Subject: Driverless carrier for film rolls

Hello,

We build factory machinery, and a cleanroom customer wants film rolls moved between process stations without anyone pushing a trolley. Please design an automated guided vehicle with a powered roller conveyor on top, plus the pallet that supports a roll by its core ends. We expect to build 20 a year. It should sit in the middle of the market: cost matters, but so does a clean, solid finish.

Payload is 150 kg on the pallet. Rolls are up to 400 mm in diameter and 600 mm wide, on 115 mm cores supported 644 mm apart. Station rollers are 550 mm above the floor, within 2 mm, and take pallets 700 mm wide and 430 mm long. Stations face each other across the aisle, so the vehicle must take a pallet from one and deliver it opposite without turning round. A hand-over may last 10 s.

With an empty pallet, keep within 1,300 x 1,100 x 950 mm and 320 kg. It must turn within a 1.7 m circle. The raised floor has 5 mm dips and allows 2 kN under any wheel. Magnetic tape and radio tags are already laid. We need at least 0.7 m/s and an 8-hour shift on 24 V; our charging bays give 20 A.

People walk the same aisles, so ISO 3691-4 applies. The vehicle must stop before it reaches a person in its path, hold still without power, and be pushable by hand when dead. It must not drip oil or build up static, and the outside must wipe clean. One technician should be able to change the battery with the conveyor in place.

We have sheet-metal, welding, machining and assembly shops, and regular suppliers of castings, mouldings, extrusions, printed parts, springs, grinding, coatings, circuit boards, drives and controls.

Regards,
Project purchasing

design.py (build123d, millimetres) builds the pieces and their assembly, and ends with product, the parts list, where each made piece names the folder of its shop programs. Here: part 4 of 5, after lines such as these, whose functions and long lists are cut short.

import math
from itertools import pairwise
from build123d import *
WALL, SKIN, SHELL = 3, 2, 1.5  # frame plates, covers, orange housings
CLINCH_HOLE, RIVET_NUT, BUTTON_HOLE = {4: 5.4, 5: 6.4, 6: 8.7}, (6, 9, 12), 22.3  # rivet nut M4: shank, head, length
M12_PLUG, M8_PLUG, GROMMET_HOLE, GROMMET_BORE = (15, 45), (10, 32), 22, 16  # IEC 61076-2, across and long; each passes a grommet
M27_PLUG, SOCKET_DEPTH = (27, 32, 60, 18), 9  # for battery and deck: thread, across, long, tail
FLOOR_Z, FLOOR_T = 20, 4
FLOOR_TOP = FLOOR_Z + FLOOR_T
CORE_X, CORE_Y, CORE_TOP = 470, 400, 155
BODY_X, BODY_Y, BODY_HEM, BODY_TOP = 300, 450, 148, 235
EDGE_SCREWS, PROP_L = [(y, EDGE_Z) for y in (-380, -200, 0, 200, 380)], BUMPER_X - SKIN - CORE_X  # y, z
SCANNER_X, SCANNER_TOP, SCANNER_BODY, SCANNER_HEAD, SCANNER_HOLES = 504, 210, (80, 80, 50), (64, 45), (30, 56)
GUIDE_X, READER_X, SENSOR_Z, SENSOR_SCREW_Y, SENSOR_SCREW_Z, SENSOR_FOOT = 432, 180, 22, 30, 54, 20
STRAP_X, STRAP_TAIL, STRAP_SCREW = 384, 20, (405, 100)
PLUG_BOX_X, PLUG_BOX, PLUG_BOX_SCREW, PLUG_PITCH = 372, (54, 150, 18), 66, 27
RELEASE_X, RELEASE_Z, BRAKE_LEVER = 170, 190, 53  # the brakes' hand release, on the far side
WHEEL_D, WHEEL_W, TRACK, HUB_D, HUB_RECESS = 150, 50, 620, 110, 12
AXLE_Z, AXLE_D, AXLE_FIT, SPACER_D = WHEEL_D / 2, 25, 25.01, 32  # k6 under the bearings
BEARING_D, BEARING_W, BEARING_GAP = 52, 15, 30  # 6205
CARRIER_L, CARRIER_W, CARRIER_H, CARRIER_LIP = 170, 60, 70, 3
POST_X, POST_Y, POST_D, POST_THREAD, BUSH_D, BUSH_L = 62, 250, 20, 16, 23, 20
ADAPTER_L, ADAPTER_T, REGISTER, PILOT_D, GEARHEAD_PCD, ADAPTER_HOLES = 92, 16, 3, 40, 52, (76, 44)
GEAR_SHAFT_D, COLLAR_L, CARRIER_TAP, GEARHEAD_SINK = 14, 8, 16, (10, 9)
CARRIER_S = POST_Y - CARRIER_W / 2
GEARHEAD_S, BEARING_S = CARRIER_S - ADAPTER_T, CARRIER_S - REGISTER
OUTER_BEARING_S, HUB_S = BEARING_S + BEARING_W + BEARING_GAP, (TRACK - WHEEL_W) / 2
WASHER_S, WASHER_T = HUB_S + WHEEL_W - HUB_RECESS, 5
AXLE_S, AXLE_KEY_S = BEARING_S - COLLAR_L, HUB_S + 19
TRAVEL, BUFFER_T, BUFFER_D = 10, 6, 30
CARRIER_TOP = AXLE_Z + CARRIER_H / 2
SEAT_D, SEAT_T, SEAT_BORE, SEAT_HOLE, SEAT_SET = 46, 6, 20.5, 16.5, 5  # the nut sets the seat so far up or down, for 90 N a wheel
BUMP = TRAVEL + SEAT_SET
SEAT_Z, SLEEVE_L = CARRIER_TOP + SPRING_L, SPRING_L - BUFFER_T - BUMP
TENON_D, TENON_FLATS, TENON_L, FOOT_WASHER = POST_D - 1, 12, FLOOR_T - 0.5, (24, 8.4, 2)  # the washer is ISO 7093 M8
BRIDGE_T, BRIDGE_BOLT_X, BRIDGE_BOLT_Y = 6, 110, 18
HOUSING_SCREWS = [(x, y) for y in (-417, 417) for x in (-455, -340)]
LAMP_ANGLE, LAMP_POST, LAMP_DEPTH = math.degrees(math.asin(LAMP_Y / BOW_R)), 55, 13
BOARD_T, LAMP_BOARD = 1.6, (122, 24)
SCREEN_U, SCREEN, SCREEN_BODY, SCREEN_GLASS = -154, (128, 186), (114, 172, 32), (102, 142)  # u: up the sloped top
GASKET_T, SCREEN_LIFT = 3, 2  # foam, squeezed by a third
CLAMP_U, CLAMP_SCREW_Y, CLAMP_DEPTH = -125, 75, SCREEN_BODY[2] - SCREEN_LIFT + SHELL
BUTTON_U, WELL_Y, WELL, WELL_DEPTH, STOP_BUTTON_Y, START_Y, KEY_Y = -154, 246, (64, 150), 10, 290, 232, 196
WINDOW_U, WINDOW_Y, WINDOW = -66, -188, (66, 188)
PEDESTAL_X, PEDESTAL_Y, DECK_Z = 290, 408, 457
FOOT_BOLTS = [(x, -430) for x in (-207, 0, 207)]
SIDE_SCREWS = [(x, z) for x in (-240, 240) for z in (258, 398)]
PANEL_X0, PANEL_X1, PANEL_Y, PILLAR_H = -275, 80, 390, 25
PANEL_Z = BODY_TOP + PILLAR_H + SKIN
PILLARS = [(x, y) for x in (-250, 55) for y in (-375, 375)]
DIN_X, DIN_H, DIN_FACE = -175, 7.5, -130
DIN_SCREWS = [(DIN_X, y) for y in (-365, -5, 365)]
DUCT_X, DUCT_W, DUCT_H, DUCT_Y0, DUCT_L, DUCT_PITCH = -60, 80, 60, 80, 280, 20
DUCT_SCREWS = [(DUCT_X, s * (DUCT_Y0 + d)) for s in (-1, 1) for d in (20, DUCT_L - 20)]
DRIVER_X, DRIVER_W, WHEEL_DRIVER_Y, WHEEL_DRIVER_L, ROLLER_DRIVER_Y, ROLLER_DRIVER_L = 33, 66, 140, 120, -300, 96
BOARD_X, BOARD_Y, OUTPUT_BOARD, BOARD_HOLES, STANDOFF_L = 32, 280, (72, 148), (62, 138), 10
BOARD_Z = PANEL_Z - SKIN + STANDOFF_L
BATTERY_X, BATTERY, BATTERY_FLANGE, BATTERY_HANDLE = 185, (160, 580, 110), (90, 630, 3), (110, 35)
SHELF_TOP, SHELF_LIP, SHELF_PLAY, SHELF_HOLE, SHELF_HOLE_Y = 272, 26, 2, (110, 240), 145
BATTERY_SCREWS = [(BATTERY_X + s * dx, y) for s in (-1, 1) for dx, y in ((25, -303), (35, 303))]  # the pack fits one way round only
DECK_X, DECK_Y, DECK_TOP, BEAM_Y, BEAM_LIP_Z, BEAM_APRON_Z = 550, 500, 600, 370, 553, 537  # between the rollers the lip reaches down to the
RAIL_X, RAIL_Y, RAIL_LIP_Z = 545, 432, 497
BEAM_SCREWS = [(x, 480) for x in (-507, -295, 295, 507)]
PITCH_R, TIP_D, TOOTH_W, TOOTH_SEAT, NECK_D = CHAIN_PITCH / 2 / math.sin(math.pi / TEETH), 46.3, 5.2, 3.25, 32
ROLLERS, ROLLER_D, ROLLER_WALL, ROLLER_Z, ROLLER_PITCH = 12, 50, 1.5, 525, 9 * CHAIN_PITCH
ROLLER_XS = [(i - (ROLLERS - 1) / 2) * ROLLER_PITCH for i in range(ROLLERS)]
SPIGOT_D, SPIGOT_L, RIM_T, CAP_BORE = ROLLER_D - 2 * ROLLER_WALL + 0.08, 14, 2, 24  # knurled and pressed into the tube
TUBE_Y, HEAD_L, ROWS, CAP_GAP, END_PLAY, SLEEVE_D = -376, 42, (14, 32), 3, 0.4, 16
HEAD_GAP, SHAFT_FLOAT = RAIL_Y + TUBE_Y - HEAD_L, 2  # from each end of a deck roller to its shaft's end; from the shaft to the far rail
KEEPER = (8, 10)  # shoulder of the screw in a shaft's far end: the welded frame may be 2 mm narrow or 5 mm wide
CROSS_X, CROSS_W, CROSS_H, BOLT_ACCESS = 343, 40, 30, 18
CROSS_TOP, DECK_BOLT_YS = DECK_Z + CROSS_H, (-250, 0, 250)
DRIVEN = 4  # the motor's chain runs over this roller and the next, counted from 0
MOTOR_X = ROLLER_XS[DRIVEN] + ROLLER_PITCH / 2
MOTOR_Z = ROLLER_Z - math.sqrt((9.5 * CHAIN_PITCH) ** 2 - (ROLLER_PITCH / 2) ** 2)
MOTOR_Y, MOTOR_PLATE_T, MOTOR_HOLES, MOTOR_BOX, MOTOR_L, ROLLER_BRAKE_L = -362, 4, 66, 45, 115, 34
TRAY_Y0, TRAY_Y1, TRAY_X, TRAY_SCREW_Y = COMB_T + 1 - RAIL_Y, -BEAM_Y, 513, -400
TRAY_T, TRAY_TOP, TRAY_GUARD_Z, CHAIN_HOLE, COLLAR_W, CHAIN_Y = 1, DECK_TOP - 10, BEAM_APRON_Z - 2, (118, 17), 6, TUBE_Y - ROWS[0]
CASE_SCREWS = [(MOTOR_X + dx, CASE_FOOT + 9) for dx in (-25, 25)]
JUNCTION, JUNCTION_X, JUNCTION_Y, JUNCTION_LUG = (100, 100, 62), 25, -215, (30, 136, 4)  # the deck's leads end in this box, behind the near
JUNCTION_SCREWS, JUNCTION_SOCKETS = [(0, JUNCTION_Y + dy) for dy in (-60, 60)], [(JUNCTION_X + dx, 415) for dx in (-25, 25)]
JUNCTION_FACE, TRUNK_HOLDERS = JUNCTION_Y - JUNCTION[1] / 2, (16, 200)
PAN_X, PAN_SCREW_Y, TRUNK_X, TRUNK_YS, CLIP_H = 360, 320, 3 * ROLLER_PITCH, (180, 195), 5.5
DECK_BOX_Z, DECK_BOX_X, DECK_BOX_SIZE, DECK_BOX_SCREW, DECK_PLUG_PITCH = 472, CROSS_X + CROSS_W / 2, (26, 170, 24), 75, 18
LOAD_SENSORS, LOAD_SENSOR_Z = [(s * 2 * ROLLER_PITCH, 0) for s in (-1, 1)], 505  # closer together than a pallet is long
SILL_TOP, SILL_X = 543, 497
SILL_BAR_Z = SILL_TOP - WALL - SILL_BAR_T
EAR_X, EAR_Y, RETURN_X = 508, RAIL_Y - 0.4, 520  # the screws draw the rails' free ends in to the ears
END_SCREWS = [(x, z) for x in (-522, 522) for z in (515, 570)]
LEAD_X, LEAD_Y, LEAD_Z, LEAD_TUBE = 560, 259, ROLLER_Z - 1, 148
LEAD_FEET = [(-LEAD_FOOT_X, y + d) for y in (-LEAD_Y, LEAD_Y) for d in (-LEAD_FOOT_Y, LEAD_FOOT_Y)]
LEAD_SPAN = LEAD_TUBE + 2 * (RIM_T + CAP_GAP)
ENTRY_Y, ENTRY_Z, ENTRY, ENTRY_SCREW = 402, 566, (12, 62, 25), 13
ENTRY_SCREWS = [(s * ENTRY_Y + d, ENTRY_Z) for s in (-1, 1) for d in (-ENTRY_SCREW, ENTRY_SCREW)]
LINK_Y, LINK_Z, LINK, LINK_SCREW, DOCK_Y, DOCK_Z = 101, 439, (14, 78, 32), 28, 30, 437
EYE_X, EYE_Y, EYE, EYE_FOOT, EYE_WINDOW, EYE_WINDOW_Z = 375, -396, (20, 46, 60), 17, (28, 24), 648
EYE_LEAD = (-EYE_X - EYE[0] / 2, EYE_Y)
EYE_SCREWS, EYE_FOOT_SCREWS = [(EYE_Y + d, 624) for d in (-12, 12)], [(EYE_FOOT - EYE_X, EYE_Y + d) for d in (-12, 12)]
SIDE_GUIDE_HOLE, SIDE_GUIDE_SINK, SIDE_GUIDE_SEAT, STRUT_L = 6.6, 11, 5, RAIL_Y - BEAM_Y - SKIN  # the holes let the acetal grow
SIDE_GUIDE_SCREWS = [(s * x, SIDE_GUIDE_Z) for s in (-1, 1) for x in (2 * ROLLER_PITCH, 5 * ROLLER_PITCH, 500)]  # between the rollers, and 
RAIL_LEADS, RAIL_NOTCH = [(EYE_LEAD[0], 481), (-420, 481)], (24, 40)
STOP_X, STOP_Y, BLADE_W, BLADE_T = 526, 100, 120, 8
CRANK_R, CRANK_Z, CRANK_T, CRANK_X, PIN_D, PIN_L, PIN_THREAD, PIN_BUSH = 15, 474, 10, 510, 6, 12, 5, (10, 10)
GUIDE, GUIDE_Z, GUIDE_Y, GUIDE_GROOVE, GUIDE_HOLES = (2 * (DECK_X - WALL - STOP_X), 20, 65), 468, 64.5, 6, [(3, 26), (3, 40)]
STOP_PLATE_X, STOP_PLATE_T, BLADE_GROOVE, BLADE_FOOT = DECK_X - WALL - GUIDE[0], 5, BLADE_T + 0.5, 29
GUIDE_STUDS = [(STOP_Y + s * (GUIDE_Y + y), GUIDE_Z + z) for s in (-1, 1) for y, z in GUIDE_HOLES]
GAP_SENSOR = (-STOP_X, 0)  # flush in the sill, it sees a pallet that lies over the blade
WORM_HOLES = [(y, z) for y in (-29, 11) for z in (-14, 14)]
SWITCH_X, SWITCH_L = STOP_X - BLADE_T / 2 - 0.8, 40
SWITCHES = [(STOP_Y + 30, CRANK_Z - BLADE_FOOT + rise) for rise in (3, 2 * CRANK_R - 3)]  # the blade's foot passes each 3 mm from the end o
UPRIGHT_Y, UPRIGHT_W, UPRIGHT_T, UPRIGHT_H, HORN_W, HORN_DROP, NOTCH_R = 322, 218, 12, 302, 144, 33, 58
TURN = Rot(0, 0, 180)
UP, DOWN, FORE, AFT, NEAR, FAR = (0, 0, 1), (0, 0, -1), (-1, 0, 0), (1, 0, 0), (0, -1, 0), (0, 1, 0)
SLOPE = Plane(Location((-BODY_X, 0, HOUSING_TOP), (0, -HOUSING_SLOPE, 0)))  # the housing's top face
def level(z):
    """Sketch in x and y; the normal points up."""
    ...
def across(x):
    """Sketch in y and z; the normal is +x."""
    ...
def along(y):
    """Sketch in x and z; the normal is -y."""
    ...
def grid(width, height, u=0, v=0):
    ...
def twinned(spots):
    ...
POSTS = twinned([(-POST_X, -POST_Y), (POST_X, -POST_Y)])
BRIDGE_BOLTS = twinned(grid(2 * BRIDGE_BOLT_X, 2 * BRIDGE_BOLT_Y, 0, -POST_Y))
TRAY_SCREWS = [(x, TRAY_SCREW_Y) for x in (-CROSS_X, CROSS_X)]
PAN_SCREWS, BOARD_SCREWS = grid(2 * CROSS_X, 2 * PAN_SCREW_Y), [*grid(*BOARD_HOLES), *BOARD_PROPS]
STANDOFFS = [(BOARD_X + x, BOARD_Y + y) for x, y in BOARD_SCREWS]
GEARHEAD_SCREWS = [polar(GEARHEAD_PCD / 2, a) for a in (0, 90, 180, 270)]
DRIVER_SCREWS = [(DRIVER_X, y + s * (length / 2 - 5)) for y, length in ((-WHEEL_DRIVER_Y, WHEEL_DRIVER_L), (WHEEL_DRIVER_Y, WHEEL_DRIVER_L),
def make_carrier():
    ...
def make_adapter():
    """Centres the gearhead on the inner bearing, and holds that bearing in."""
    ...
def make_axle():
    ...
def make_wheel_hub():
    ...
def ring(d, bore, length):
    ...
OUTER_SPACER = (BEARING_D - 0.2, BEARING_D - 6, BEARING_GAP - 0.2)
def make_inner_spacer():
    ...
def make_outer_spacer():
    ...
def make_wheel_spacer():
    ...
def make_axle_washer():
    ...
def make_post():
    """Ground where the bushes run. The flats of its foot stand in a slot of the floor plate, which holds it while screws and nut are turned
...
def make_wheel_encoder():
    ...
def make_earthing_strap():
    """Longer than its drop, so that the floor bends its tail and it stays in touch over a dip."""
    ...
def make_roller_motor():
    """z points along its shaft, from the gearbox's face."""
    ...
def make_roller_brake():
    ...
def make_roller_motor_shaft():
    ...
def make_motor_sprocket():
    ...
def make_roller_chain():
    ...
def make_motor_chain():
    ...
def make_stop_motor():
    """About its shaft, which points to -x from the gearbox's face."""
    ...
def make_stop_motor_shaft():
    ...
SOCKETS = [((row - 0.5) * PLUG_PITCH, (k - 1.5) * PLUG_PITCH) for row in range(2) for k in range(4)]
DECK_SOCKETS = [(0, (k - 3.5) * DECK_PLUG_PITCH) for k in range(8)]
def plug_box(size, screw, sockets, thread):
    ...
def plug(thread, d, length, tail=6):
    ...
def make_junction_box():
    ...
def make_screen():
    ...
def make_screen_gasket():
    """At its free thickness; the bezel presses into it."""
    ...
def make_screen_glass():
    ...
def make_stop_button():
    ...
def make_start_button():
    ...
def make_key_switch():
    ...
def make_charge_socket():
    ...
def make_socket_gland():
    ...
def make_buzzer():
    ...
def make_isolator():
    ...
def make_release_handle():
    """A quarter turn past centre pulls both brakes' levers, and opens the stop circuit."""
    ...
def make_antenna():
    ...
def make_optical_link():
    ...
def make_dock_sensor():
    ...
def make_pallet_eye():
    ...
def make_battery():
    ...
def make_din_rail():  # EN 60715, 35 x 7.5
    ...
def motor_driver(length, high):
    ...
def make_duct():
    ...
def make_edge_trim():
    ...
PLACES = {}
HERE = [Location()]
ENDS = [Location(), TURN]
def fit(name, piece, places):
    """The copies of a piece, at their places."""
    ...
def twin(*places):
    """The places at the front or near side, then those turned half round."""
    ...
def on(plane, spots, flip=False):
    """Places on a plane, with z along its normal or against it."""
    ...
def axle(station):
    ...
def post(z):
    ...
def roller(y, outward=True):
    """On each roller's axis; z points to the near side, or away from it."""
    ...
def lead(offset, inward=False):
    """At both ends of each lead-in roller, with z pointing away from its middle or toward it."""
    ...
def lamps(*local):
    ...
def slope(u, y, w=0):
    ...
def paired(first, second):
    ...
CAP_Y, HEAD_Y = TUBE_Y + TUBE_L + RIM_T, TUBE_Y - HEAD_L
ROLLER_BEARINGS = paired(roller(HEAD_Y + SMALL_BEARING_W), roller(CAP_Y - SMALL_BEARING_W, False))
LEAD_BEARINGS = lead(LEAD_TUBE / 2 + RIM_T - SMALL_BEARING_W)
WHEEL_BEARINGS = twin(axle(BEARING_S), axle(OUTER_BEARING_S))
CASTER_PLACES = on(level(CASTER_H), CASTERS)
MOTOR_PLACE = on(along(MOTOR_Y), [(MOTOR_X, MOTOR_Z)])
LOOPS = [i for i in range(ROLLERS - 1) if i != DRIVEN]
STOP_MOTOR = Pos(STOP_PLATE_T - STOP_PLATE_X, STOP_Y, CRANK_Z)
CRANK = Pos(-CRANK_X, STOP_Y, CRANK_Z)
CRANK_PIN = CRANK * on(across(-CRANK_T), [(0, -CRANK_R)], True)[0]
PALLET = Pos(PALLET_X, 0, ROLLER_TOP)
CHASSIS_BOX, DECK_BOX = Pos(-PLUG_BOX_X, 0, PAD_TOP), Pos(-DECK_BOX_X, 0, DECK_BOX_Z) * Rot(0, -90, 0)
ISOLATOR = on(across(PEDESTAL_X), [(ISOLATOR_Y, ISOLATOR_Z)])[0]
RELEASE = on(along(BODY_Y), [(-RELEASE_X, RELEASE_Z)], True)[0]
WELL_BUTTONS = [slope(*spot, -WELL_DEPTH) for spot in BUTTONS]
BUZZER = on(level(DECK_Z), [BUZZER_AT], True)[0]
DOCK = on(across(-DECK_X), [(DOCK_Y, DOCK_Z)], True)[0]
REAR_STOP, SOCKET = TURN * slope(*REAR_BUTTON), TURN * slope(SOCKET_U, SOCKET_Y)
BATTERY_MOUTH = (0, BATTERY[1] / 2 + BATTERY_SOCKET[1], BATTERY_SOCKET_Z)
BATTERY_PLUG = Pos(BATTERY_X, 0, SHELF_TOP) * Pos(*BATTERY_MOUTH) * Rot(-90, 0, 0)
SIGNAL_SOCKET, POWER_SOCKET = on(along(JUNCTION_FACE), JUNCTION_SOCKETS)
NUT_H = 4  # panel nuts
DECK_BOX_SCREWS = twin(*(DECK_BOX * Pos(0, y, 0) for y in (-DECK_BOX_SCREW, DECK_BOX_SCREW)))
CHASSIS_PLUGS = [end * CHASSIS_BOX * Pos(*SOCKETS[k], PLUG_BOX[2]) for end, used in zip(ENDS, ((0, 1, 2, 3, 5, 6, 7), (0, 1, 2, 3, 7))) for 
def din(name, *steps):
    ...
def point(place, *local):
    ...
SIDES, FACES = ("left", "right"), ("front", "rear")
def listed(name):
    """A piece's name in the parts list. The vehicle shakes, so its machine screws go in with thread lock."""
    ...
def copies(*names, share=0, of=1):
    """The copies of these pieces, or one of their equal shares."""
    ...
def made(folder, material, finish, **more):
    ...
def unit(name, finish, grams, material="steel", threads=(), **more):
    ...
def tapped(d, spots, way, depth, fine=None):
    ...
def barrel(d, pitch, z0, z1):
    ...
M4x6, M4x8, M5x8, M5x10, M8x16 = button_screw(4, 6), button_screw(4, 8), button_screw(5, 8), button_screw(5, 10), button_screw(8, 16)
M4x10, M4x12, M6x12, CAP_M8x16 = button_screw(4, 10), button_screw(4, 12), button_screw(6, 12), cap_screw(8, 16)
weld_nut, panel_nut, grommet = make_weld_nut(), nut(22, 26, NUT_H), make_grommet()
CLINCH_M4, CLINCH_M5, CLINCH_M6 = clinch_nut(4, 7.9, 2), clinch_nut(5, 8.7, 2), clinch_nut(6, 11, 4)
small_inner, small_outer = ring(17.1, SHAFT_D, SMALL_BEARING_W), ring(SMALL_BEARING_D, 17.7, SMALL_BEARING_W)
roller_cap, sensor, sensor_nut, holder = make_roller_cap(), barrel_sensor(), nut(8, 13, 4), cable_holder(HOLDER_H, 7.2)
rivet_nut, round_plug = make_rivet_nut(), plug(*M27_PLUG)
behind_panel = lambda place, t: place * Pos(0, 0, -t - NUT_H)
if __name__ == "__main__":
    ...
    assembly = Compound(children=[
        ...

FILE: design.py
        *fit("Earthing strap", make_earthing_strap(), HERE),  # Earthing strap
        *fit("Strap screw", M4x6, on(level(FLOOR_TOP + SKIN), [STRAP_SCREW])),  # Strap screw, thread lock
        *fit("Chassis plug box", plug_box(PLUG_BOX, PLUG_BOX_SCREW, SOCKETS, 12), twin(CHASSIS_BOX)),  # Chassis plug box
        *fit("Chassis box screw", cap_screw(4, 25), twin(*(CHASSIS_BOX * Pos(0, y, PLUG_BOX[2]) for y in (-PLUG_BOX_SCREW, PLUG_BOX_SCREW)))),  # Chassis box screw, thread lock
        *fit("Chassis plug", plug(12, *M12_PLUG), CHASSIS_PLUGS),  # Chassis plug
        *fit("Release handle", make_release_handle(), [RELEASE]),  # Release handle
        *fit("Release nut", panel_nut, [behind_panel(RELEASE, WALL)]),  # Release nut
        *fit("Release grommet", grommet, on(along(CORE_Y), [(-RELEASE_X, RELEASE_Z)])),  # Release grommet

        *fit("Wheel carrier", make_carrier(), twin(axle(CARRIER_S))),  # Wheel carrier
        *fit("Post bush", ring(BUSH_D + 0.06, POST_D + 0.08, BUSH_L), twin(*post(AXLE_Z - CARRIER_H / 2)[:2], *post(CARRIER_TOP - BUSH_L)[:2])),  # Post bush
        *fit("Wheel bearing inner ring", ring(33.6, AXLE_D, BEARING_W), WHEEL_BEARINGS),  # Wheel bearing inner ring
        *fit("Wheel bearing outer ring", ring(BEARING_D, 34.2, BEARING_W), WHEEL_BEARINGS),  # Wheel bearing outer ring
        *fit("Inner spacer", make_inner_spacer(), twin(axle(BEARING_S + BEARING_W))),  # Inner spacer
        *fit("Outer spacer", make_outer_spacer(), twin(axle(OUTER_BEARING_S - OUTER_SPACER[2]))),  # Outer spacer
        *fit("Wheel spacer", make_wheel_spacer(), twin(axle(OUTER_BEARING_S + BEARING_W))),  # Wheel spacer
        *fit("Axle", make_axle(), twin(axle(AXLE_S))),  # Axle
        *fit("Axle key", make_axle_key(), twin(axle(AXLE_KEY_S))),  # Axle key
        *fit("Wheel hub", make_wheel_hub(), twin(axle(HUB_S))),  # Wheel hub
        *fit("Tyre", make_tyre(), twin(axle(HUB_S))),  # Tyre
        *fit("Axle washer", make_axle_washer(), twin(axle(WASHER_S))),  # Axle washer
        *fit("Axle screw", cap_screw(10, 25), twin(axle(WASHER_S + WASHER_T))),  # Axle screw, thread lock
        *fit("Gearhead adapter", make_adapter(), twin(axle(GEARHEAD_S))),  # Gearhead adapter
        *fit("Gearhead screw", cap_screw(5, 16), twin(*(axle(CARRIER_S - GEARHEAD_SINK[1]) * Pos(*p) for p in GEARHEAD_SCREWS))),  # Gearhead screw, thread lock
        *fit("Adapter screw", cap_screw(6, 30), twin(*(axle(GEARHEAD_S) * p for p in on(Plane.XY, grid(*ADAPTER_HOLES), True)))),  # Adapter screw, thread lock
        *fit("Gearhead", make_gearhead(), twin(axle(0))),  # Gearhead
        *fit("Gearhead shaft", make_gearhead_shaft(), twin(axle(0))),  # Gearhead shaft
        *fit("Wheel motor", make_wheel_motor(), twin(axle(0))),  # Wheel motor
        *fit("Motor rotor", make_motor_rotor(), twin(axle(0))),  # Motor rotor
        *fit("Wheel brake", make_wheel_brake(), twin(axle(0))),  # Wheel brake
        *fit("Wheel encoder", make_wheel_encoder(), twin(axle(0))),  # Wheel encoder
        *fit("Post", make_post(), post(FLOOR_TOP)),  # Post
        *fit("Buffer", make_buffer(), twin(*post(CARRIER_TOP - CARRIER_H - BUFFER_T)[:2], *post(CARRIER_TOP)[:2])),  # Buffer
        *fit("Spring", make_spring(), post(CARRIER_TOP)),  # Spring
        *fit("Spring seat", make_spring_seat(), post(SEAT_Z)),  # Spring seat
        *fit("Preload nut", make_preload_nut(), post(SEAT_Z + SEAT_T)),  # Preload nut
        *fit("Bridge", make_bridge(), twin(Pos(0, -POST_Y, BODY_TOP))),  # Bridge
        *fit("Post screw", M8x16, post(BODY_TOP + BRIDGE_T)),  # Post screw, thread lock
        *fit("Post foot washer", ring(*FOOT_WASHER), on(level(FLOOR_Z), POSTS, True)),  # Post foot washer
        *fit("Post foot screw", M8x16, on(level(FLOOR_Z - FOOT_WASHER[2]), POSTS, True)),  # Post foot screw, thread lock
        *fit("Bridge screw", M8x16, on(level(BODY_TOP + BRIDGE_T), BRIDGE_BOLTS)),  # Bridge screw, thread lock

        *fit("Housing floor", make_housing_floor(), ENDS),  # Housing floor
        *fit("Housing frame", make_housing_frame(), ENDS),  # Housing frame
        *fit("Housing face", make_housing_face(), ENDS),  # Housing face
        *fit("Front top", make_front_top(), HERE),  # Front top
        *fit("Rear top", make_rear_top(), [TURN]),  # Rear top
        *fit("Housing nut", CLINCH_M5, twin(*on(level(CORE_TOP + SHELL), HOUSING_SCREWS))),  # Housing nut
        *fit("Housing screw", M5x8, twin(*on(level(CORE_TOP - WALL), HOUSING_SCREWS, True))),  # Housing screw, thread lock
        *fit("Lamp lens", make_lamp_lens(), lamps(Location())),  # Lamp lens
        *fit("Lamp board", make_lamp_board(), lamps(Pos(0, 0, -LAMP_DEPTH - BOARD_T))),  # Lamp board
        *fit("Lamp screw", plain((0, -9.5), (2.9, -7.2), (2.9, 0), (5.5, 0), (5.5, 1.4), (3.6, 2.4), (0, 2.4)), lamps(*on(level(-LAMP_DEPTH - BOARD_T), twinned([(LAMP_POST, 0)]), True))),  # Lamp screw
        *fit("Screen gasket", make_screen_gasket(), [slope(SCREEN_U, 0)]),  # Screen gasket
        *fit("Screen", make_screen(), [slope(SCREEN_U, 0, SCREEN_LIFT)]),  # Screen
        *fit("Screen glass", make_screen_glass(), [slope(SCREEN_U, 0, SCREEN_LIFT)]),  # Screen glass
        *fit("Screen clamp", make_screen_clamp(), [slope(CLAMP_U, 0)]),  # Screen clamp
        *fit("Screen screw", M4x8, on(SLOPE.offset(-CLAMP_DEPTH), [(CLAMP_U, -CLAMP_SCREW_Y), (CLAMP_U, CLAMP_SCREW_Y)], True)),  # Screen screw, thread lock
        *fit("Radio window", make_radio_window(), [slope(WINDOW_U, WINDOW_Y)]),  # Radio window
        *fit("Antenna", make_antenna(), [slope(WINDOW_U, WINDOW_Y)]),  # Antenna
        *fit("Button well", make_button_well(), [slope(BUTTON_U, WELL_Y)]),  # Button well
        *fit("Stop button", make_stop_button(), [WELL_BUTTONS[0], REAR_STOP]),  # Stop button
        *fit("Start button", make_start_button(), [WELL_BUTTONS[1]]),  # Start button
        *fit("Key switch", make_key_switch(), [WELL_BUTTONS[2]]),  # Key switch
        *fit("Charge socket", make_charge_socket(), [SOCKET]),  # Charge socket
        *fit("Socket gland", make_socket_gland(), [SOCKET]),  # Socket gland
        *fit("Stop button nut", panel_nut, [behind_panel(p, SHELL) for p in (WELL_BUTTONS[0], REAR_STOP)]),  # Stop button nut
        *fit("Button nut", panel_nut, [behind_panel(p, SHELL) for p in WELL_BUTTONS[1:]]),  # Button nut
        *fit("Socket nut", panel_nut, [behind_panel(SOCKET, SHELL)]),  # Socket nut

        *fit("Pillar", hexagon_spacer(5, 8, PILLAR_H), on(level(BODY_TOP), PILLARS)),  # Pillar
        *fit("Electrical plate", make_electrical_plate(), HERE),  # Electrical plate
        *fit("Plate nut", CLINCH_M4, on(level(PANEL_Z - SKIN), DIN_SCREWS + DUCT_SCREWS + DRIVER_SCREWS, True)),  # Plate nut
        *fit("Plate screw", M5x8, on(level(PANEL_Z), PILLARS)),  # Plate screw, thread lock
        *fit("Edge trim", make_edge_trim(), [Pos(DUCT_X, 0, PANEL_Z)]),  # Edge trim
        *fit("DIN rail", make_din_rail(), [Pos(DIN_X, 0, PANEL_Z)]),  # DIN rail
        *fit("Rail screw", M4x6, on(level(PANEL_Z + 1), DIN_SCREWS)),  # Rail screw, thread lock
        *din("PLC"),  # PLC
        *din("Wireless client"),  # Wireless client
        *din("Safety controller"),  # Safety controller
        *din("DC converter"),  # DC converter
        *din("Battery terminals"),  # Battery terminals
        *din("Contactor", 60),  # Contactor
        *din("Drive terminals"),  # Drive terminals
        *din("Charge fuse"),  # Charge fuse
        *din("Main fuse"),  # Main fuse
        *din("Charge contactor"),  # Charge contactor
        *fit("Duct", make_duct(), [Pos(DUCT_X, s * (DUCT_Y0 + DUCT_L / 2), PANEL_Z) for s in (-1, 1)]),  # Duct
        *fit("Duct screw", M4x8, on(level(PANEL_Z + 2), DUCT_SCREWS)),  # Duct screw, thread lock
        *fit("Wheel driver", motor_driver(WHEEL_DRIVER_L, 58), [Pos(DRIVER_X, y, PANEL_Z) for y in (-WHEEL_DRIVER_Y, WHEEL_DRIVER_Y)]),  # Wheel driver
        *fit("Roller driver", motor_driver(ROLLER_DRIVER_L, 45), [Pos(DRIVER_X, ROLLER_DRIVER_Y, PANEL_Z)]),  # Roller driver
        *fit("Driver screw", M4x8, on(level(PANEL_Z + 3), DRIVER_SCREWS)),  # Driver screw, thread lock
        *fit("Board standoff", ring(4.2, 3, STANDOFF_L), on(level(PANEL_Z - SKIN), STANDOFFS)),  # Board standoff
        *fit("Output board", make_output_board(), [Pos(BOARD_X, BOARD_Y, BOARD_Z)]),  # Output board
        *fit("Board screw", button_screw(3, 6), on(level(BOARD_Z + BOARD_T), STANDOFFS)),  # Board screw, thread lock
        *fit("Battery", make_battery(), [Pos(BATTERY_X, 0, SHELF_TOP)]),  # Battery
        *fit("Battery screw", M6x12, on(level(SHELF_TOP + 3), BATTERY_SCREWS)),  # Battery screw, thread lock
        *fit("Battery plug", round_plug, [BATTERY_PLUG]),  # Battery plug
        *fit("Pedestal side", make_pedestal_side(), ENDS),  # Pedestal side
        *fit("Pedestal nut", CLINCH_M5, twin(*on(along(WALL - PEDESTAL_Y), SIDE_SCREWS, True))),  # Pedestal nut
        *fit("Pedestal front", make_pedestal_front(), HERE),  # Pedestal front
        *fit("Pedestal back", make_pedestal_back(), HERE),  # Pedestal back
        *fit("Deck bearer", make_deck_bearer(), ENDS),  # Deck bearer
        *fit("Bearer weld nut", weld_nut, twin(*on(level(DECK_Z - WALL), [(-CROSS_X, y) for y in DECK_BOLT_YS], True))),  # Bearer weld nut
        *fit("Foot bolt", CAP_M8x16, on(level(BODY_TOP + WALL), twinned(FOOT_BOLTS))),  # Foot bolt, thread lock
        *fit("Isolator", make_isolator(), [ISOLATOR]),  # Isolator
        *fit("Isolator nut", panel_nut, [behind_panel(ISOLATOR, WALL)]),  # Isolator nut
        *fit("Side cover", make_side_cover(), ENDS),  # Side cover
        *fit("Side cover screw", M5x8, twin(*on(along(-PEDESTAL_Y - SKIN), SIDE_SCREWS))),  # Side cover screw, thread lock

        *fit("Rail", make_rail(), ENDS),  # Rail
        *fit("Rail nut", CLINCH_M4, twin(*on(along(SKIN + WALL - DECK_Y), BEAM_SCREWS, True))),  # Rail nut
        *fit("Shaft comb", make_shaft_comb(), ENDS),  # Shaft comb
        *fit("Cross tube", make_cross_tube(), twin(Pos(-CROSS_X, 0, DECK_Z + CROSS_H / 2))),  # Cross tube
        *fit("Middle tube", make_middle_tube(), [Pos(0, 0, DECK_Z + CROSS_H / 2)]),  # Middle tube
        *fit("Rivet nut", rivet_nut, sorted([*on(level(CROSS_TOP), TRAY_SCREWS + PAN_SCREWS), *DECK_BOX_SCREWS], key=lambda place: place.position.X)),  # Rivet nut
        *fit("Junction rivet nut", rivet_nut, on(level(DECK_Z), JUNCTION_SCREWS, True)),  # Junction rivet nut
        *fit("Junction box", make_junction_box(), HERE),  # Junction box
        *fit("Junction box screw", button_screw(4, 16), on(level(DECK_Z - JUNCTION_LUG[2]), JUNCTION_SCREWS, True)),  # Junction box screw, thread lock
        *fit("Deck signal plug", round_plug, [SIGNAL_SOCKET]),  # Deck signal plug
        *fit("Deck power plug", round_plug, [POWER_SOCKET]),  # Deck power plug
        *fit("Trunk holder", holder, [place * Rot(0, 0, 90) for place in on(level(DECK_Z), grid(*TRUNK_HOLDERS), True)]),  # Trunk holder
        *fit("Cable clip", cable_holder(CLIP_H, 6.2), on(level(CROSS_TOP), [(s * CROSS_X, side * y) for s, y in zip((-1, 1), TRUNK_YS) for side in (-1, 1)])),  # Cable clip
        *fit("Deck bolt", CAP_M8x16, twin(*on(level(DECK_Z + SKIN), [(-CROSS_X, y) for y in DECK_BOLT_YS]))),  # Deck bolt, thread lock
        *fit("Rail grommet", grommet, twin(*on(along(-RAIL_Y), RAIL_LEADS))),  # Rail grommet
        *fit("Motor bracket", make_motor_bracket(), HERE),  # Motor bracket
        *fit("Roller motor", make_roller_motor(), MOTOR_PLACE),  # Roller motor
        *fit("Roller motor shaft", make_roller_motor_shaft(), MOTOR_PLACE),  # Roller motor shaft
        *fit("Roller brake", make_roller_brake(), MOTOR_PLACE),  # Roller brake
        *fit("Motor screw", cap_screw(6, 60), on(along(MOTOR_Y + MOTOR_BOX), grid(MOTOR_HOLES, MOTOR_HOLES, MOTOR_X, MOTOR_Z), True)),  # Motor screw, thread lock
        *fit("Motor nut", nut(6, 10, 7), on(along(MOTOR_Y - MOTOR_PLATE_T), grid(MOTOR_HOLES, MOTOR_HOLES, MOTOR_X, MOTOR_Z))),  # Motor nut
        *fit("Motor sprocket", make_motor_sprocket(), MOTOR_PLACE),  # Motor sprocket
        *fit("Sprocket screw", plain((0, -6), (5, -6), (5, 0), (0, 0)), [MOTOR_PLACE[0] * on(across(15.5), [(0, 15)])[0]]),  # Sprocket screw, thread lock
        *fit("Drip tray", make_drip_tray(), HERE),  # Drip tray
        *fit("Tray end", make_tray_end(), [Pos(x, 0, 0) for x in (-TRAY_X - TRAY_T, TRAY_X)]),  # Tray end
        *fit("Tray collar", make_tray_collar(), [Pos(MOTOR_X, CHAIN_Y, CROSS_TOP + TRAY_T)]),  # Tray collar
        *fit("Tray screw", M4x12, on(level(CROSS_TOP + TRAY_T), TRAY_SCREWS)),  # Tray screw, thread lock
        *fit("Chain case back", make_chain_case_back(), HERE),  # Chain case back
        *fit("Chain case band", make_chain_case_band(), HERE),  # Chain case band
        *fit("Chain case front", make_chain_case_front(), HERE),  # Chain case front
        *fit("Chain case screw", M5x8, on(along(MOTOR_Y - MOTOR_PLATE_T - SHELL), CASE_SCREWS)),  # Chain case screw, thread lock
        *fit("Deck pan", make_deck_pan(), HERE),  # Deck pan
        *fit("Pan screw", M4x12, on(level(CROSS_TOP + SHELL), PAN_SCREWS)),  # Pan screw, thread lock
        *fit("Load sensor", sensor, on(level(LOAD_SENSOR_Z), LOAD_SENSORS, True)),  # Load sensor
        *fit("Load sensor nut", sensor_nut, [*on(level(CROSS_TOP + SHELL), LOAD_SENSORS), *on(level(CROSS_TOP), LOAD_SENSORS, True)]),  # Load sensor nut
        *fit("Deck plug box", plug_box(DECK_BOX_SIZE, DECK_BOX_SCREW, DECK_SOCKETS, 8), twin(DECK_BOX)),  # Deck plug box
        *fit("Deck plug", plug(8, *M8_PLUG), twin(*(DECK_BOX * Pos(*spot, DECK_BOX_SIZE[2]) for spot in DECK_SOCKETS))),  # Deck plug
        *fit("Deck box screw", cap_screw(4, 35), [place * Pos(0, 0, DECK_BOX_SIZE[2]) for place in DECK_BOX_SCREWS]),  # Deck box screw, thread lock
        *fit("Buzzer", make_buzzer(), twin(BUZZER)),  # Buzzer
        *fit("Buzzer nut", panel_nut, twin(behind_panel(BUZZER, WALL))),  # Buzzer nut
        *fit("Roller tube", make_roller_tube(), roller(TUBE_Y, False)),  # Roller tube
        *fit("Sprocket head", make_sprocket_head(), roller(TUBE_Y)),  # Sprocket head
        *fit("Roller cap", roller_cap, roller(CAP_Y - RIM_T, False)),  # Roller cap
        *fit("Roller bearing inner ring", small_inner, ROLLER_BEARINGS),  # Roller bearing inner ring
        *fit("Roller bearing outer ring", small_outer, ROLLER_BEARINGS),  # Roller bearing outer ring
        *fit("Roller shaft", make_roller_shaft(), roller(-RAIL_Y, False)),  # Roller shaft
        *fit("Grip ring", make_grip_ring(), paired(roller(HEAD_Y - END_PLAY / 2), roller(CAP_Y + END_PLAY / 2, False))),  # Grip ring
        *fit("Roller screw", make_roller_screw(), roller(-RAIL_Y - WALL)),  # Roller screw, thread lock
        *fit("Roller shoulder screw", shoulder_screw(*KEEPER), roller(RAIL_Y - SHAFT_FLOAT, False)),  # Roller shoulder screw, thread lock
        *fit("Roller chain", make_roller_chain(), [roller(TUBE_Y - ROWS[i % 2])[i] for i in LOOPS]),  # Roller chain
        *fit("Motor chain", make_motor_chain(), [roller(TUBE_Y - ROWS[0])[DRIVEN]]),  # Motor chain

        *fit("End plate", make_end_plate(), ENDS),  # End plate
        *fit("Sill bar", make_sill_bar(), ENDS),  # Sill bar
        *fit("Ear nut", CLINCH_M6, twin(*(p for s in (-1, 1) for p in on(along(s * (EAR_Y - WALL)), END_SCREWS[:2], s < 0)))),  # Ear nut
        *fit("Entry nut", CLINCH_M5, twin(*on(across(WALL - DECK_X), ENTRY_SCREWS))),  # Entry nut
        *fit("End plate screw", M6x12, twin(*(p for s in (-1, 1) for p in on(along(s * (RAIL_Y + WALL)), END_SCREWS[:2], s > 0)))),  # End plate screw, thread lock
        *fit("Lead-in bracket", make_lead_bracket(), twin(*(Pos(-LEAD_X, y, LEAD_Z) for y in (-LEAD_Y, LEAD_Y)))),  # Lead-in bracket
        *fit("Lead-in nut", CLINCH_M6, twin(*on(level(DECK_Z + 2 * WALL), LEAD_FEET))),  # Lead-in nut
        *fit("Lead-in foot screw", cap_screw(6, 12), twin(*on(level(DECK_Z), LEAD_FEET, True))),  # Lead-in foot screw, thread lock
        *fit("Lead-in tube", make_lead_tube(), lead(LEAD_TUBE / 2, True)[::2]),  # Lead-in tube
        *fit("Lead-in cap", roller_cap, lead(LEAD_TUBE / 2)),  # Lead-in cap
        *fit("Lead-in bearing inner ring", small_inner, LEAD_BEARINGS),  # Lead-in bearing inner ring
        *fit("Lead-in bearing outer ring", small_outer, LEAD_BEARINGS),  # Lead-in bearing outer ring
        *fit("Lead-in shaft", make_lead_shaft(), lead(LEAD_SPAN / 2, True)[::2]),  # Lead-in shaft
        *fit("Lead-in sleeve", make_short_sleeve(), lead(LEAD_TUBE / 2 + RIM_T)),  # Lead-in sleeve
        *fit("Lead-in screw", M6x12, lead(LEAD_SPAN / 2 + WALL)),  # Lead-in screw, thread lock
        *fit("Entry block", make_entry_block(), twin(*(Pos(-DECK_X, s * ENTRY_Y, ENTRY_Z) * Rot(180 * (s < 0), 0, 0) for s in (-1, 1)))),  # Entry block
        *fit("Entry screw", button_screw(5, 20), twin(*on(across(-DECK_X - ENTRY[0]), ENTRY_SCREWS, True))),  # Entry screw, thread lock
        *fit("Optical link", make_optical_link(), twin(Pos(-DECK_X, LINK_Y, LINK_Z))),  # Optical link
        *fit("Link screw", M4x8, twin(*on(across(WALL - DECK_X), [(LINK_Y + d, LINK_Z + 4) for d in (-LINK_SCREW, LINK_SCREW)]))),  # Link screw, thread lock
        *fit("Dock sensor", make_dock_sensor(), twin(DOCK)),  # Dock sensor
        *fit("Dock nut", nut(30, 34, NUT_H), twin(behind_panel(DOCK, WALL))),  # Dock nut
        *fit("Stop blade", make_stop_blade(), twin(Pos(-STOP_X, STOP_Y, CRANK_Z))),  # Stop blade
        *fit("Stop guide", make_stop_guide(), twin(*(Pos(-STOP_X, STOP_Y + s * GUIDE_Y, GUIDE_Z) * Rot(0, 0, 180 * (s < 0)) for s in (-1, 1)))),  # Stop guide
        *fit("Stop plate", make_stop_plate(), ENDS),  # Stop plate
        *fit("Guide stud", plain((0, 0), (5, 0), (5, 54.4), (3.8, 55), (0, 55)), twin(*on(across(-DECK_X), GUIDE_STUDS))),  # Guide stud
        *fit("Guide nut", nut(5, 8, 4.7), twin(*on(across(STOP_PLATE_T - STOP_PLATE_X), GUIDE_STUDS))),  # Guide nut, thread lock
        *fit("Stop motor", make_stop_motor(), twin(STOP_MOTOR)),  # Stop motor
        *fit("Stop motor shaft", make_stop_motor_shaft(), twin(STOP_MOTOR)),  # Stop motor shaft
        *fit("Stop motor screw", M4x10, twin(*(STOP_MOTOR * p for p in on(across(-STOP_PLATE_T), WORM_HOLES, True)))),  # Stop motor screw, thread lock

        *fit("Crank", make_crank(), twin(CRANK)),  # Crank
        *fit("Crank screw", plain((0, -6), (4, -6), (4, 0), (0, 0)), twin(CRANK * Pos(-CRANK_T / 2, 0, WORM_SHAFT_D / 2 + 5.5))),  # Crank screw, thread lock
        *fit("Crank pin", shoulder_screw(PIN_D, PIN_L), twin(CRANK_PIN)),  # Crank pin, thread lock
        *fit("Pin bush", ring(PIN_BUSH[0], PIN_D + 0.02, PIN_BUSH[1]), twin(CRANK_PIN * Pos(0, 0, (PIN_L - PIN_BUSH[1]) / 2))),  # Pin bush
        *fit("Stop switch", sensor, twin(*on(across(-SWITCH_X), SWITCHES))),  # Stop switch
        *fit("Switch nut", sensor_nut, twin(*on(across(STOP_PLATE_T - STOP_PLATE_X), SWITCHES))),  # Switch nut
        *fit("Gap sensor", sensor, twin(*on(level(SILL_TOP), [GAP_SENSOR], True))),  # Gap sensor
        *fit("Gap sensor nut", sensor_nut, twin(*on(level(SILL_BAR_Z), [GAP_SENSOR], True))),  # Gap sensor nut
        *fit("Beam cover", make_beam_cover(), ENDS),  # Beam cover
        *fit("Beam screw", M4x8, twin(*on(along(-DECK_Y), BEAM_SCREWS))),  # Beam screw, thread lock
        *fit("Strut nut", CLINCH_M5, twin(*on(along(-RAIL_Y - WALL), SIDE_GUIDE_SCREWS))),  # Strut nut
        *fit("Guide strut", hexagon_spacer(5, 10, STRUT_L), twin(*on(along(-RAIL_Y), SIDE_GUIDE_SCREWS, True))),  # Guide strut
        *fit("Eye nut", CLINCH_M4, twin(*on(level(DECK_TOP - SKIN), EYE_FOOT_SCREWS, True))),  # Eye nut
        *fit("Side guide", make_side_guide(), ENDS),  # Side guide
        *fit("Side guide screw", button_screw(5, 16), twin(*on(along(SIDE_GUIDE_SEAT - BEAM_Y), SIDE_GUIDE_SCREWS, True))),  # Side guide screw, thread lock
        *fit("Eye bracket", make_eye_bracket(), ENDS),  # Eye bracket
        *fit("Pallet eye", make_pallet_eye(), ENDS),  # Pallet eye
        *fit("Eye screw", M4x8, twin(*on(across(WALL - EYE_X), EYE_SCREWS))),  # Eye screw, thread lock
        *fit("Eye foot screw", M4x8, twin(*on(level(DECK_TOP + WALL), EYE_FOOT_SCREWS))),  # Eye foot screw, thread lock
        *fit("Eye lead holder", holder, twin(Pos(EYE_LEAD[0], -RAIL_Y - 8, DECK_TOP - SKIN) * Rot(180, 0, 90))),  # Eye lead holder
        *fit("Pallet plate", make_pallet_plate(), [PALLET]),  # Pallet plate
        *fit("Pallet pan", make_pallet_pan(), [PALLET]),  # Pallet pan
        *fit("Upright", make_upright(), [PALLET * Pos(0, y, 0) for y in (-UPRIGHT_Y, UPRIGHT_Y)]),  # Upright
    ])

    S235, DC01, SS304, AL6061, CR6 = "mild steel S235", "steel DC01", "stainless steel 304", "aluminium 6061-T6", "bearing steel 100Cr6"
    BLACK, ORANGE, POLISHED, ZINC, DARK = "#1b1c1e paint", "#e87432 paint", "stainless steel", "zinc steel", "#222326 plastic"
    folder = lambda name: name.lower().replace(" ", "_").replace("-", "_")
    MADE = [(S235, BLACK, "Floor plate, Side wall, End wall, Caster plate, Bulkhead, Rib, Chassis top, Skirt bracket, Scanner bracket, Pedestal side, Pedestal front, Pedestal back, Deck bearer"),
            (DC01, BLACK, "Skirt, Bumper, Side cover, Battery shelf"),
            (DC01, ORANGE, "Housing floor, Housing frame, Housing face, Front top, Rear top, Button well"),
            (S235, ZINC, "Bridge, Inner spacer, Outer spacer, Wheel spacer, Axle washer, Spring seat"),
            ("galvanised steel DX51D", ZINC, "Electrical plate, Screen clamp"),
            (AL6061, "aluminium", "Wheel carrier, Gearhead adapter, Wheel hub"),
            ("alloy steel 42CrMo4", "steel", "Axle, Post"), ("spring steel", "blackened steel", "Spring"), ("rubber NBR", "black rubber", "Buffer, Tray collar"),
            ("aluminium 5052-H32", BLACK, "Deck pan"), ("PETG", "#c9c4ba plastic", "Lamp lens"), ("acrylic", "#26221f plastic", "Radio window"), ("acetal (POM)", DARK, "Stop guide, Side guide"), ("FR4", "green plastic", "Lamp board, Output board"),
            (SS304, POLISHED, "Floor sensor bracket, Rail, Shaft comb, Cross tube, Middle tube, Motor bracket, Drip tray, Roller tube, Sprocket head, Roller cap, Roller shaft, Lead-in sleeve, End plate, Lead-in bracket, "
                              "Lead-in tube, Lead-in shaft, Entry block, Stop blade, Stop plate, Crank, Beam cover, Eye bracket, Pallet plate, Pallet pan, Upright, "
                              "Tray end, Chain case back, Chain case band, Chain case front, Sill bar")]
    STANDARD = {"ISO7380 M3x6": "Board screw", "ISO7380 M4x6": "Sensor foot screw, Strap screw, Rail screw", "ISO7380 M4x10": "Edge screw, Scanner screw, Stop motor screw", "ISO7380 M4x12": "Tray screw, Pan screw",
                "ISO7380 M4x8": "Floor sensor screw, Screen screw, Duct screw, Driver screw, Link screw, Beam screw, Eye screw, Eye foot screw",
                "ISO7380 M5x8": "Skirt screw, Ear screw, Housing screw, Plate screw, Shelf screw, Side cover screw, Chain case screw", "ISO7380 M5x10": "Scanner bracket screw",
                "ISO7380 M4x16": "Junction box screw", "ISO7380 M5x20": "Entry screw", "ISO7380 M6x12": "Battery screw, End plate screw, Lead-in screw", "ISO7380 M8x12": "Caster screw",
                "ISO7380 M8x16": "Post screw, Post foot screw, Bridge screw", "ISO7380 M5x16": "Side guide screw", "ISO4762 M4x25": "Chassis box screw", "ISO4762 M4x35": "Deck box screw", "ISO4762 M5x16": "Gearhead screw",
                "ISO4762 M6x12": "Lead-in foot screw", "ISO4762 M6x30": "Adapter screw", "ISO4762 M6x60": "Motor screw", "ISO4762 M8x16": "Foot bolt, Deck bolt", "ISO4762 M10x25": "Axle screw",
                "ISO4026 M4x6": "Crank screw", "ISO4026 M5x6": "Sprocket screw", "TAPPING 2.9x9.5": "Lamp screw", "ISO4032 M5": "Guide nut", "ISO7040 M6": "Motor nut",
                "ISO7040 M16": "Preload nut", "ISO4035 M8x1": "Switch nut, Gap sensor nut, Load sensor nut", "STANDOFF M3x10": "Board standoff", "STUD M5x55": "Guide stud",
                "CLINCH M4": "Prop nut, Plate nut, Rail nut, Eye nut", "CLINCH M6": "Shelf nut, Ear nut, Lead-in nut",
                "CLINCH M5": "End wall nut, Skirt nut, Pillar nut, Shelf foot nut, Housing nut, Pedestal nut, Entry nut, Strut nut"}
    CLINCHED_IN_304 = "Rail nut, Eye nut, Strut nut, Entry nut, Ear nut, Lead-in nut, Guide stud"  # harder than the deck's stainless sheet
    WHEEL_DRIVE = "brushless servo motor 24 V 200 W 3000 rpm with planetary gearbox 30:1, spring brake 0.64 N m with hand release, and 1000-line safety encoder"
    ROLLER_DRIVE, STOP_DRIVE = "geared brushless motor 24 V 60 W 3000 rpm, 40:1, with Hall encoder and spring brake 0.3 N m", "DC motor 24 V 15 W with self-locking worm gear, 30 rpm, Hall encoder and suppression"
    SEALED_6205, SEALED_6001 = "ball bearing 6205-2RS, 25 x 52 x 15, greased for life", "ball bearing 6001-2RS, 12 x 28 x 8, greased for life"
    CASTER, SCREEN_UNIT = "swivel castor 100 mm, 200 kg, plate 135 x 110", "touch screen 7 inch 24 V 6 W"
    SCANNER_UNIT = "safety laser scanner IEC 61496 type 3, 24 V 4 W, 3 m, switched stop and warning fields, two safe outputs"
    CHARGE, M22 = "charge socket with four pilot contacts, flap and cable gland, 30 V 20 A", barrel(22, 1, 0, -18)
    M27 = barrel(M27_PLUG[0], 1, 0, -7)
    floor_threads = tapped(4, [(0, y, SENSOR_SCREW_Z) for y in (-SENSOR_SCREW_Y, SENSOR_SCREW_Y)], FORE, 8)
    BOUGHT = {
        "Chassis weld nut, Bearer weld nut": unit("weld nut DIN 929 M8", "steel", 5, S235, tapped(8, [(0, 0, -0.9)], UP, 7.4)),
        "Stop button nut, Button nut, Socket nut, Isolator nut, Release nut, Buzzer nut": unit("panel nut M22 x 1", ZINC, 5, "brass", tapped(22, [(0, 0, 0)], UP, NUT_H)),
        "Dock nut": unit("sensor nut M30 x 1.5", ZINC, 9, "brass", tapped(30, [(0, 0, 0)], UP, NUT_H)),
        "Pillar": unit("hexagon spacer M5 x 25, male and female", ZINC, 10, "steel", barrel(5, 0.8, 0, -7) + tapped(5, [(0, 0, PILLAR_H)], DOWN, 10)),
        "Bumper prop": unit("hexagon spacer M4 x 45, male and female", ZINC, 14, "steel", barrel(4, 0.7, 0, -7) + tapped(4, [(0, 0, PROP_L)], DOWN, 10)),
        "Guide strut": unit("hexagon spacer M5 x 60, 10 across flats, male and female, stainless", POLISHED, 40, SS304, barrel(5, 0.8, 0, -7) + tapped(5, [(0, 0, STRUT_L)], DOWN, 10)),
        "Wheel bearing inner ring": unit(SEALED_6205, "steel", 32, CR6), "Wheel bearing outer ring": unit(SEALED_6205, "steel", 96, CR6),
        "Roller bearing inner ring, Lead-in bearing inner ring": unit(SEALED_6001, "steel", 5, CR6), "Roller bearing outer ring, Lead-in bearing outer ring": unit(SEALED_6001, "steel", 16, CR6),
        "Post foot washer": unit("large washer ISO 7093 M8", ZINC, 6),
        "Roller screw": unit("button head screw with collar ISO 7380-2, M6 x 12", POLISHED, 5, SS304, barrel(6, 1, 0, -12)),
        "Roller shoulder screw": unit("shoulder screw ISO 7379, 8 x 10, M6", POLISHED, 11, SS304, barrel(6, 1, 0, -11)),
        "Rivet nut, Junction rivet nut": unit("countersunk blind rivet nut M4, stainless", POLISHED, 2, SS304, tapped(4, [(0, 0, -RIVET_NUT[2])], UP, RIVET_THREAD)),
        "Cable holder, Eye lead holder, Trunk holder": unit("self-adhesive stand-off cable holder with strap", DARK, 2, "PA6"), "Cable clip": unit("self-adhesive cable clip for 6 mm", DARK, 1, "PA6"),
        "Wall grommet, Rail grommet, Release grommet": unit("rubber grommet 22 x 16 for 3 mm", "black rubber", 1.5, "rubber"),
        "Edge trim": unit("rubber edge grommet strip for 2 mm", "black rubber", 8, "rubber"),
        "Edge rail": unit("aluminium C rail 32 x 10 for safety edges", "#1b1c1e paint", 280, "aluminium"),
        "Safety edge": unit("rubber safety contact edge 34 x 28 with switch strip and 8k2 end resistor, clip-in foot, 24 V", "#26272a rubber", 600, "rubber"),
        "Scanner": unit(SCANNER_UNIT, DARK, 550, "aluminium", tapped(4, [(*p, 0) for p in grid(*SCANNER_HOLES)], DOWN, 8)), "Scanner window": unit(SCANNER_UNIT, "#0c0c0e plastic", 120, "plastic"),
        "Guide bar": unit("magnetic guide sensor, 16 points, 24 V 1 W", DARK, 250, "plastic", floor_threads), "Tag reader": unit("RFID reader 24 V 2 W", DARK, 300, "plastic", floor_threads),
        "Caster top": unit(CASTER, ZINC, 750), "Caster fork": unit(CASTER, ZINC, 570), "Caster wheel": unit(CASTER, "#7a2a20 plastic", 480, "polyurethane"),
        "Chassis plug box": unit("M12 distribution box, 8 keyed sockets, 24 V", "#d8b21c plastic", 220, "plastic", tapped(12, [(*p, PLUG_BOX[2]) for p in SOCKETS], DOWN, SOCKET_DEPTH, 1)),
        "Deck plug box": unit("M8 distribution box, 8 keyed sockets, 24 V", "#d8b21c plastic", 150, "plastic", tapped(8, [(*p, DECK_BOX_SIZE[2]) for p in DECK_SOCKETS], DOWN, SOCKET_DEPTH, 1)),
        "Chassis plug": unit("keyed M12 cable plug", DARK, 14, "plastic", barrel(12, 1, 0, -7)), "Deck plug": unit("keyed M8 cable plug", DARK, 5, "plastic", barrel(8, 1, 0, -7)),
        "Junction box": unit("junction box with cable entries and two differently keyed M27 sockets, 24 V", "#9aa0a6 plastic", 380, "plastic",
                             tapped(M27_PLUG[0], [(x, JUNCTION_FACE, z) for x, z in JUNCTION_SOCKETS], FAR, SOCKET_DEPTH, 1)),
        "Deck signal plug": unit("keyed M27 cable plug, 28 poles", ZINC, 90, "zinc", M27), "Deck power plug": unit("keyed M27 cable plug, 16 poles, 10 A", ZINC, 90, "zinc", M27),
        "Battery plug": unit("keyed M27 cable plug, touch-proof, two poles of 70 A and four signal poles", DARK, 90, "plastic", M27),
        "Release handle": unit("over-centre hand control for two Bowden cables, with 2 NC switch, 24 V", DARK, 180, "aluminium", M22),
        "Grip ring": unit("grip ring (circlip for a shaft without a groove) 12 x 1.5, stainless", POLISHED, 1.5, "stainless spring steel 301"),
        "Crank pin": unit("shoulder screw ISO 7379, 6 x 12, M5", POLISHED, 6, SS304, barrel(PIN_THREAD, 0.8, 0, -9.5)),
        "Earthing strap": unit("conductive rubber earthing strap 20 x 2", "black rubber", 3, "rubber"), "Pin bush": unit("sintered bronze bush 6 x 10 x 10", "bronze", 3.5, "sintered bronze"),
        "Post bush": unit("steel-backed PTFE plain bush ISO 3547, 20 x 23 x 20", ZINC, 15), "Axle key": unit("parallel key DIN 6885 A 8 x 7 x 28", "steel", 11),
        "Tyre": unit("bond-on tyre 150 x 50 - 110, static-dissipative polyurethane on a steel band", "#b8862b rubber", 900, "polyurethane"),
        "Gearhead": unit(WHEEL_DRIVE, "aluminium", 900, "steel", tapped(5, [(*p, GEARHEAD_S) for p in GEARHEAD_SCREWS], DOWN, 12)), "Gearhead shaft": unit(WHEEL_DRIVE, "steel", 400),
        "Wheel motor": unit(WHEEL_DRIVE, "#202124 paint", 1200), "Motor rotor": unit(WHEEL_DRIVE, "steel", 500), "Wheel brake": unit(WHEEL_DRIVE, ZINC, 600), "Wheel encoder": unit(WHEEL_DRIVE, DARK, 80, "plastic"),
        "Screen": unit(SCREEN_UNIT, "#3a3532 plastic", 550, "plastic", tapped(4, [(CLAMP_U - SCREEN_U, y, -SCREEN_BODY[2]) for y in (-CLAMP_SCREW_Y, CLAMP_SCREW_Y)], UP, 8)),
        "Screen gasket": unit("foam gasket 3 mm for the 7 inch screen", "black rubber", 2, "foam"),
        "Screen glass": unit(SCREEN_UNIT, "#08090c plastic", 70, "glass"), "Antenna": unit("self-adhesive WLAN antenna", DARK, 25, "plastic"),
        "Stop button": unit("emergency stop button 22 mm, 2 NC, 24 V", "#c01c1c plastic", 45, "plastic", M22), "Start button": unit("push button 22 mm, start and reset, 24 V", POLISHED, 35, "steel", M22),
        "Key switch": unit("key switch 22 mm, 24 V", POLISHED, 50, "steel", M22), "Charge socket": unit(CHARGE, DARK, 60, "plastic", M22), "Socket gland": unit(CHARGE, DARK, 6, "plastic"),
        "Isolator": unit("battery isolator switch 24 V 100 A", "#c01c1c plastic", 110, "plastic", M22), "Buzzer": unit("buzzer with lamp 22 mm, 24 V 0.5 W", "white plastic", 30, "plastic", M22),
        "DIN rail": unit("DIN rail 35 x 7.5", ZINC, 280), "Duct": unit("slotted wiring duct 80 x 60", "#8d9196 plastic", 110, "PVC"),
        "PLC": unit("PLC controller 24 V 12 W with CAN and Ethernet, DIN rail clip", "#c9ccd0 plastic", 700, "plastic"),
        "Wireless client": unit("WLAN client 24 V 4 W, DIN rail clip", "#2f5d50 plastic", 300, "plastic"),
        "Safety controller": unit("safety controller 24 V 8 W, with inputs for contacts, 8k2 edges, scanners and two encoders, which it supplies and passes on, DIN rail clip", "#e5c21a plastic", 600, "plastic"),
        "DC converter": unit("isolated DC converter 24 V to 24 V, 5 A, with remote on/off input, DIN rail clip", "#9aa0a6 plastic", 500, "plastic"),
        "Battery terminals, Drive terminals": unit("terminal blocks 60 A with branch fuses, DIN rail clip", "#7f8489 plastic", 250, "plastic"),
        "Contactor": unit("three-pole contactor 50 A with mirror contact, coil 24 V 3 W with suppressor, DIN rail clip", "#e4e4e0 plastic", 450, "plastic"),
        "Main fuse": unit("fuse holder with 50 A fuse, DIN rail clip", "#e4e4e0 plastic", 180, "plastic"),
        "Charge fuse": unit("fuse holder with 25 A fuse, DIN rail clip", "#e4e4e0 plastic", 70, "plastic"),
        "Charge contactor": unit("two-pole contactor 40 A with mirror contact, coil 24 V 3 W with suppressor, DIN rail clip", "#e4e4e0 plastic", 230, "plastic"),
        "Wheel driver": unit("brushless servo driver 24 V, 12 A, 30 A peak, CAN, safe torque off, separate logic supply", "#26272a paint", 450, "aluminium"),
        "Roller driver": unit("brushless motor driver 24 V, 5 A, 10 A peak, CAN, separate logic supply", "#26272a paint", 250, "aluminium"),
        "Battery": unit("LiFePO4 battery 24 V 60 Ah with BMS protection, CAN and thermistor, steel case with two handles and a touch-proof socket", "#24508f paint", 20000, "steel",
                        tapped(M27_PLUG[0], [BATTERY_MOUTH], NEAR, SOCKET_DEPTH, 1)),
        "Roller motor": unit(ROLLER_DRIVE, "#202124 paint", 2200), "Roller motor shaft": unit(ROLLER_DRIVE, "steel", 90), "Roller brake": unit(ROLLER_DRIVE, ZINC, 400),
        "Motor sprocket": unit("sprocket 06B, 14 teeth, bore 15 with keyway", "blackened steel", 140, "steel", tapped(5, [(NECK_D / 2, 0, 15)], FORE, 6.2)),
        "Roller chain": unit("roller chain 06B-1, 32 links, low-lubrication", "blackened steel", 125), "Motor chain": unit("roller chain 06B-1, 42 links, low-lubrication", "blackened steel", 165),
        "Optical link": unit("optical data link 24 V 2 W", DARK, 60, "plastic", tapped(4, [(0, y, 4) for y in (-LINK_SCREW, LINK_SCREW)], FORE, 8)),
        "Dock sensor": unit("ultrasonic docking sensor M30, 24 V 1 W", POLISHED, 130, "steel", barrel(30, 1.5, 0, -30)),
        "Stop motor": unit(STOP_DRIVE, ZINC, 350, "steel", tapped(4, [(0, *p) for p in WORM_HOLES], AFT, 8)), "Stop motor shaft": unit(STOP_DRIVE, "steel", 16),
        "Stop switch": unit("inductive proximity sensor M8, 24 V", "brass", 12, "brass", barrel(8, 1, 0, 30)),
        "Gap sensor, Load sensor": unit("photoelectric sensor M8, 50 mm with background suppression, 24 V", POLISHED, 12, "steel", barrel(8, 1, 0, 30)),
        "Pallet eye": unit("photoelectric sensor 24 V 1 W", "#16336b plastic", 70, "plastic", tapped(4, [(-EYE_X, *p) for p in EYE_SCREWS], FORE, 8)),
    }
    pieces = {name: made(folder(name), material, finish) for material, finish, names in MADE for name in names.split(", ")}
    pieces |= {"Lead-in cap": pieces["Roller cap"]}
    pieces |= {listed(name): {"bought": size, **({"finish": POLISHED} if size.startswith("ISO") else {})} for size, names in STANDARD.items() for name in names.split(", ")}
    pieces |= {name: pieces[name] | {"material": "hardened stainless steel A286", "finish": POLISHED} for name in CLINCHED_IN_304.split(", ")}
    pieces |= {listed(name): entry for names, entry in BOUGHT.items() for name in names.split(", ")}

    def hinge(name, parent, at, axis, **more):
        return {"name": name, "type": "hinge", "on": parent, "moves": name, "at": list(at), "axis": list(axis), **more}

    def slide(name, moves, at, axis, span, **more):
        return {"name": name, "type": "slide", "on": "frame", "moves": moves, "at": list(at), "axis": list(axis), "range": span, **more}

    bodies, joints = {"frame": ["Floor plate-1"]}, []
    for k, side in enumerate(SIDES):
        hub = point(ENDS[k], 0, -TRACK / 2, AXLE_Z)
        bodies[f"{side} carrier"] = copies("Wheel carrier", "Post bush", "Wheel bearing outer ring", "Outer spacer", "Gearhead adapter", "Gearhead screw", "Adapter screw", "Gearhead", "Wheel motor",
                                           "Wheel brake", "Wheel encoder", "Buffer", share=k, of=2)
        bodies[f"{side} wheel"] = copies("Axle", "Wheel bearing inner ring", "Inner spacer", "Wheel spacer", "Axle key", "Wheel hub", "Tyre", "Axle washer", "Axle screw", "Gearhead shaft", share=k, of=2)
        bodies[f"{side} rotor"] = [f"Motor rotor-{k + 1}"]
        joints += [slide(f"{side} suspension", f"{side} carrier", point(ENDS[k], 0, -POST_Y, AXLE_Z), UP, [-TRAVEL, BUMP]),
                   hinge(f"{side} wheel", f"{side} carrier", hub, FAR), hinge(f"{side} rotor", f"{side} carrier", hub, FAR)]
    for k, place in enumerate(CASTER_PLACES, 1):
        bodies |= {f"caster swivel {k}": [f"Caster fork-{k}"], f"caster wheel {k}": [f"Caster wheel-{k}"]}
        joints += [hinge(f"caster swivel {k}", "frame", place.position, UP), hinge(f"caster wheel {k}", f"caster swivel {k}", PLACES["Caster wheel"][k - 1].position, FAR)]
    bodies["roller drive"] = copies("Roller motor shaft", "Motor sprocket", "Sprocket screw")
    joints.append(hinge("roller drive", "frame", (MOTOR_X, MOTOR_Y, MOTOR_Z), FAR))
    for k, x in enumerate(ROLLER_XS):
        bodies[f"roller {k + 1}"] = copies("Roller tube", "Sprocket head", "Roller cap", "Roller bearing outer ring", share=k, of=ROLLERS)
        joints.append(hinge(f"roller {k + 1}", "frame", (x, 0, ROLLER_Z), FAR))
    for k, place in enumerate(PLACES["Lead-in tube"]):
        bodies[f"lead-in roller {k + 1}"] = copies("Lead-in tube", "Lead-in cap", "Lead-in bearing outer ring", share=k, of=4)
        joints.append(hinge(f"lead-in roller {k + 1}", "frame", place.position, FAR))
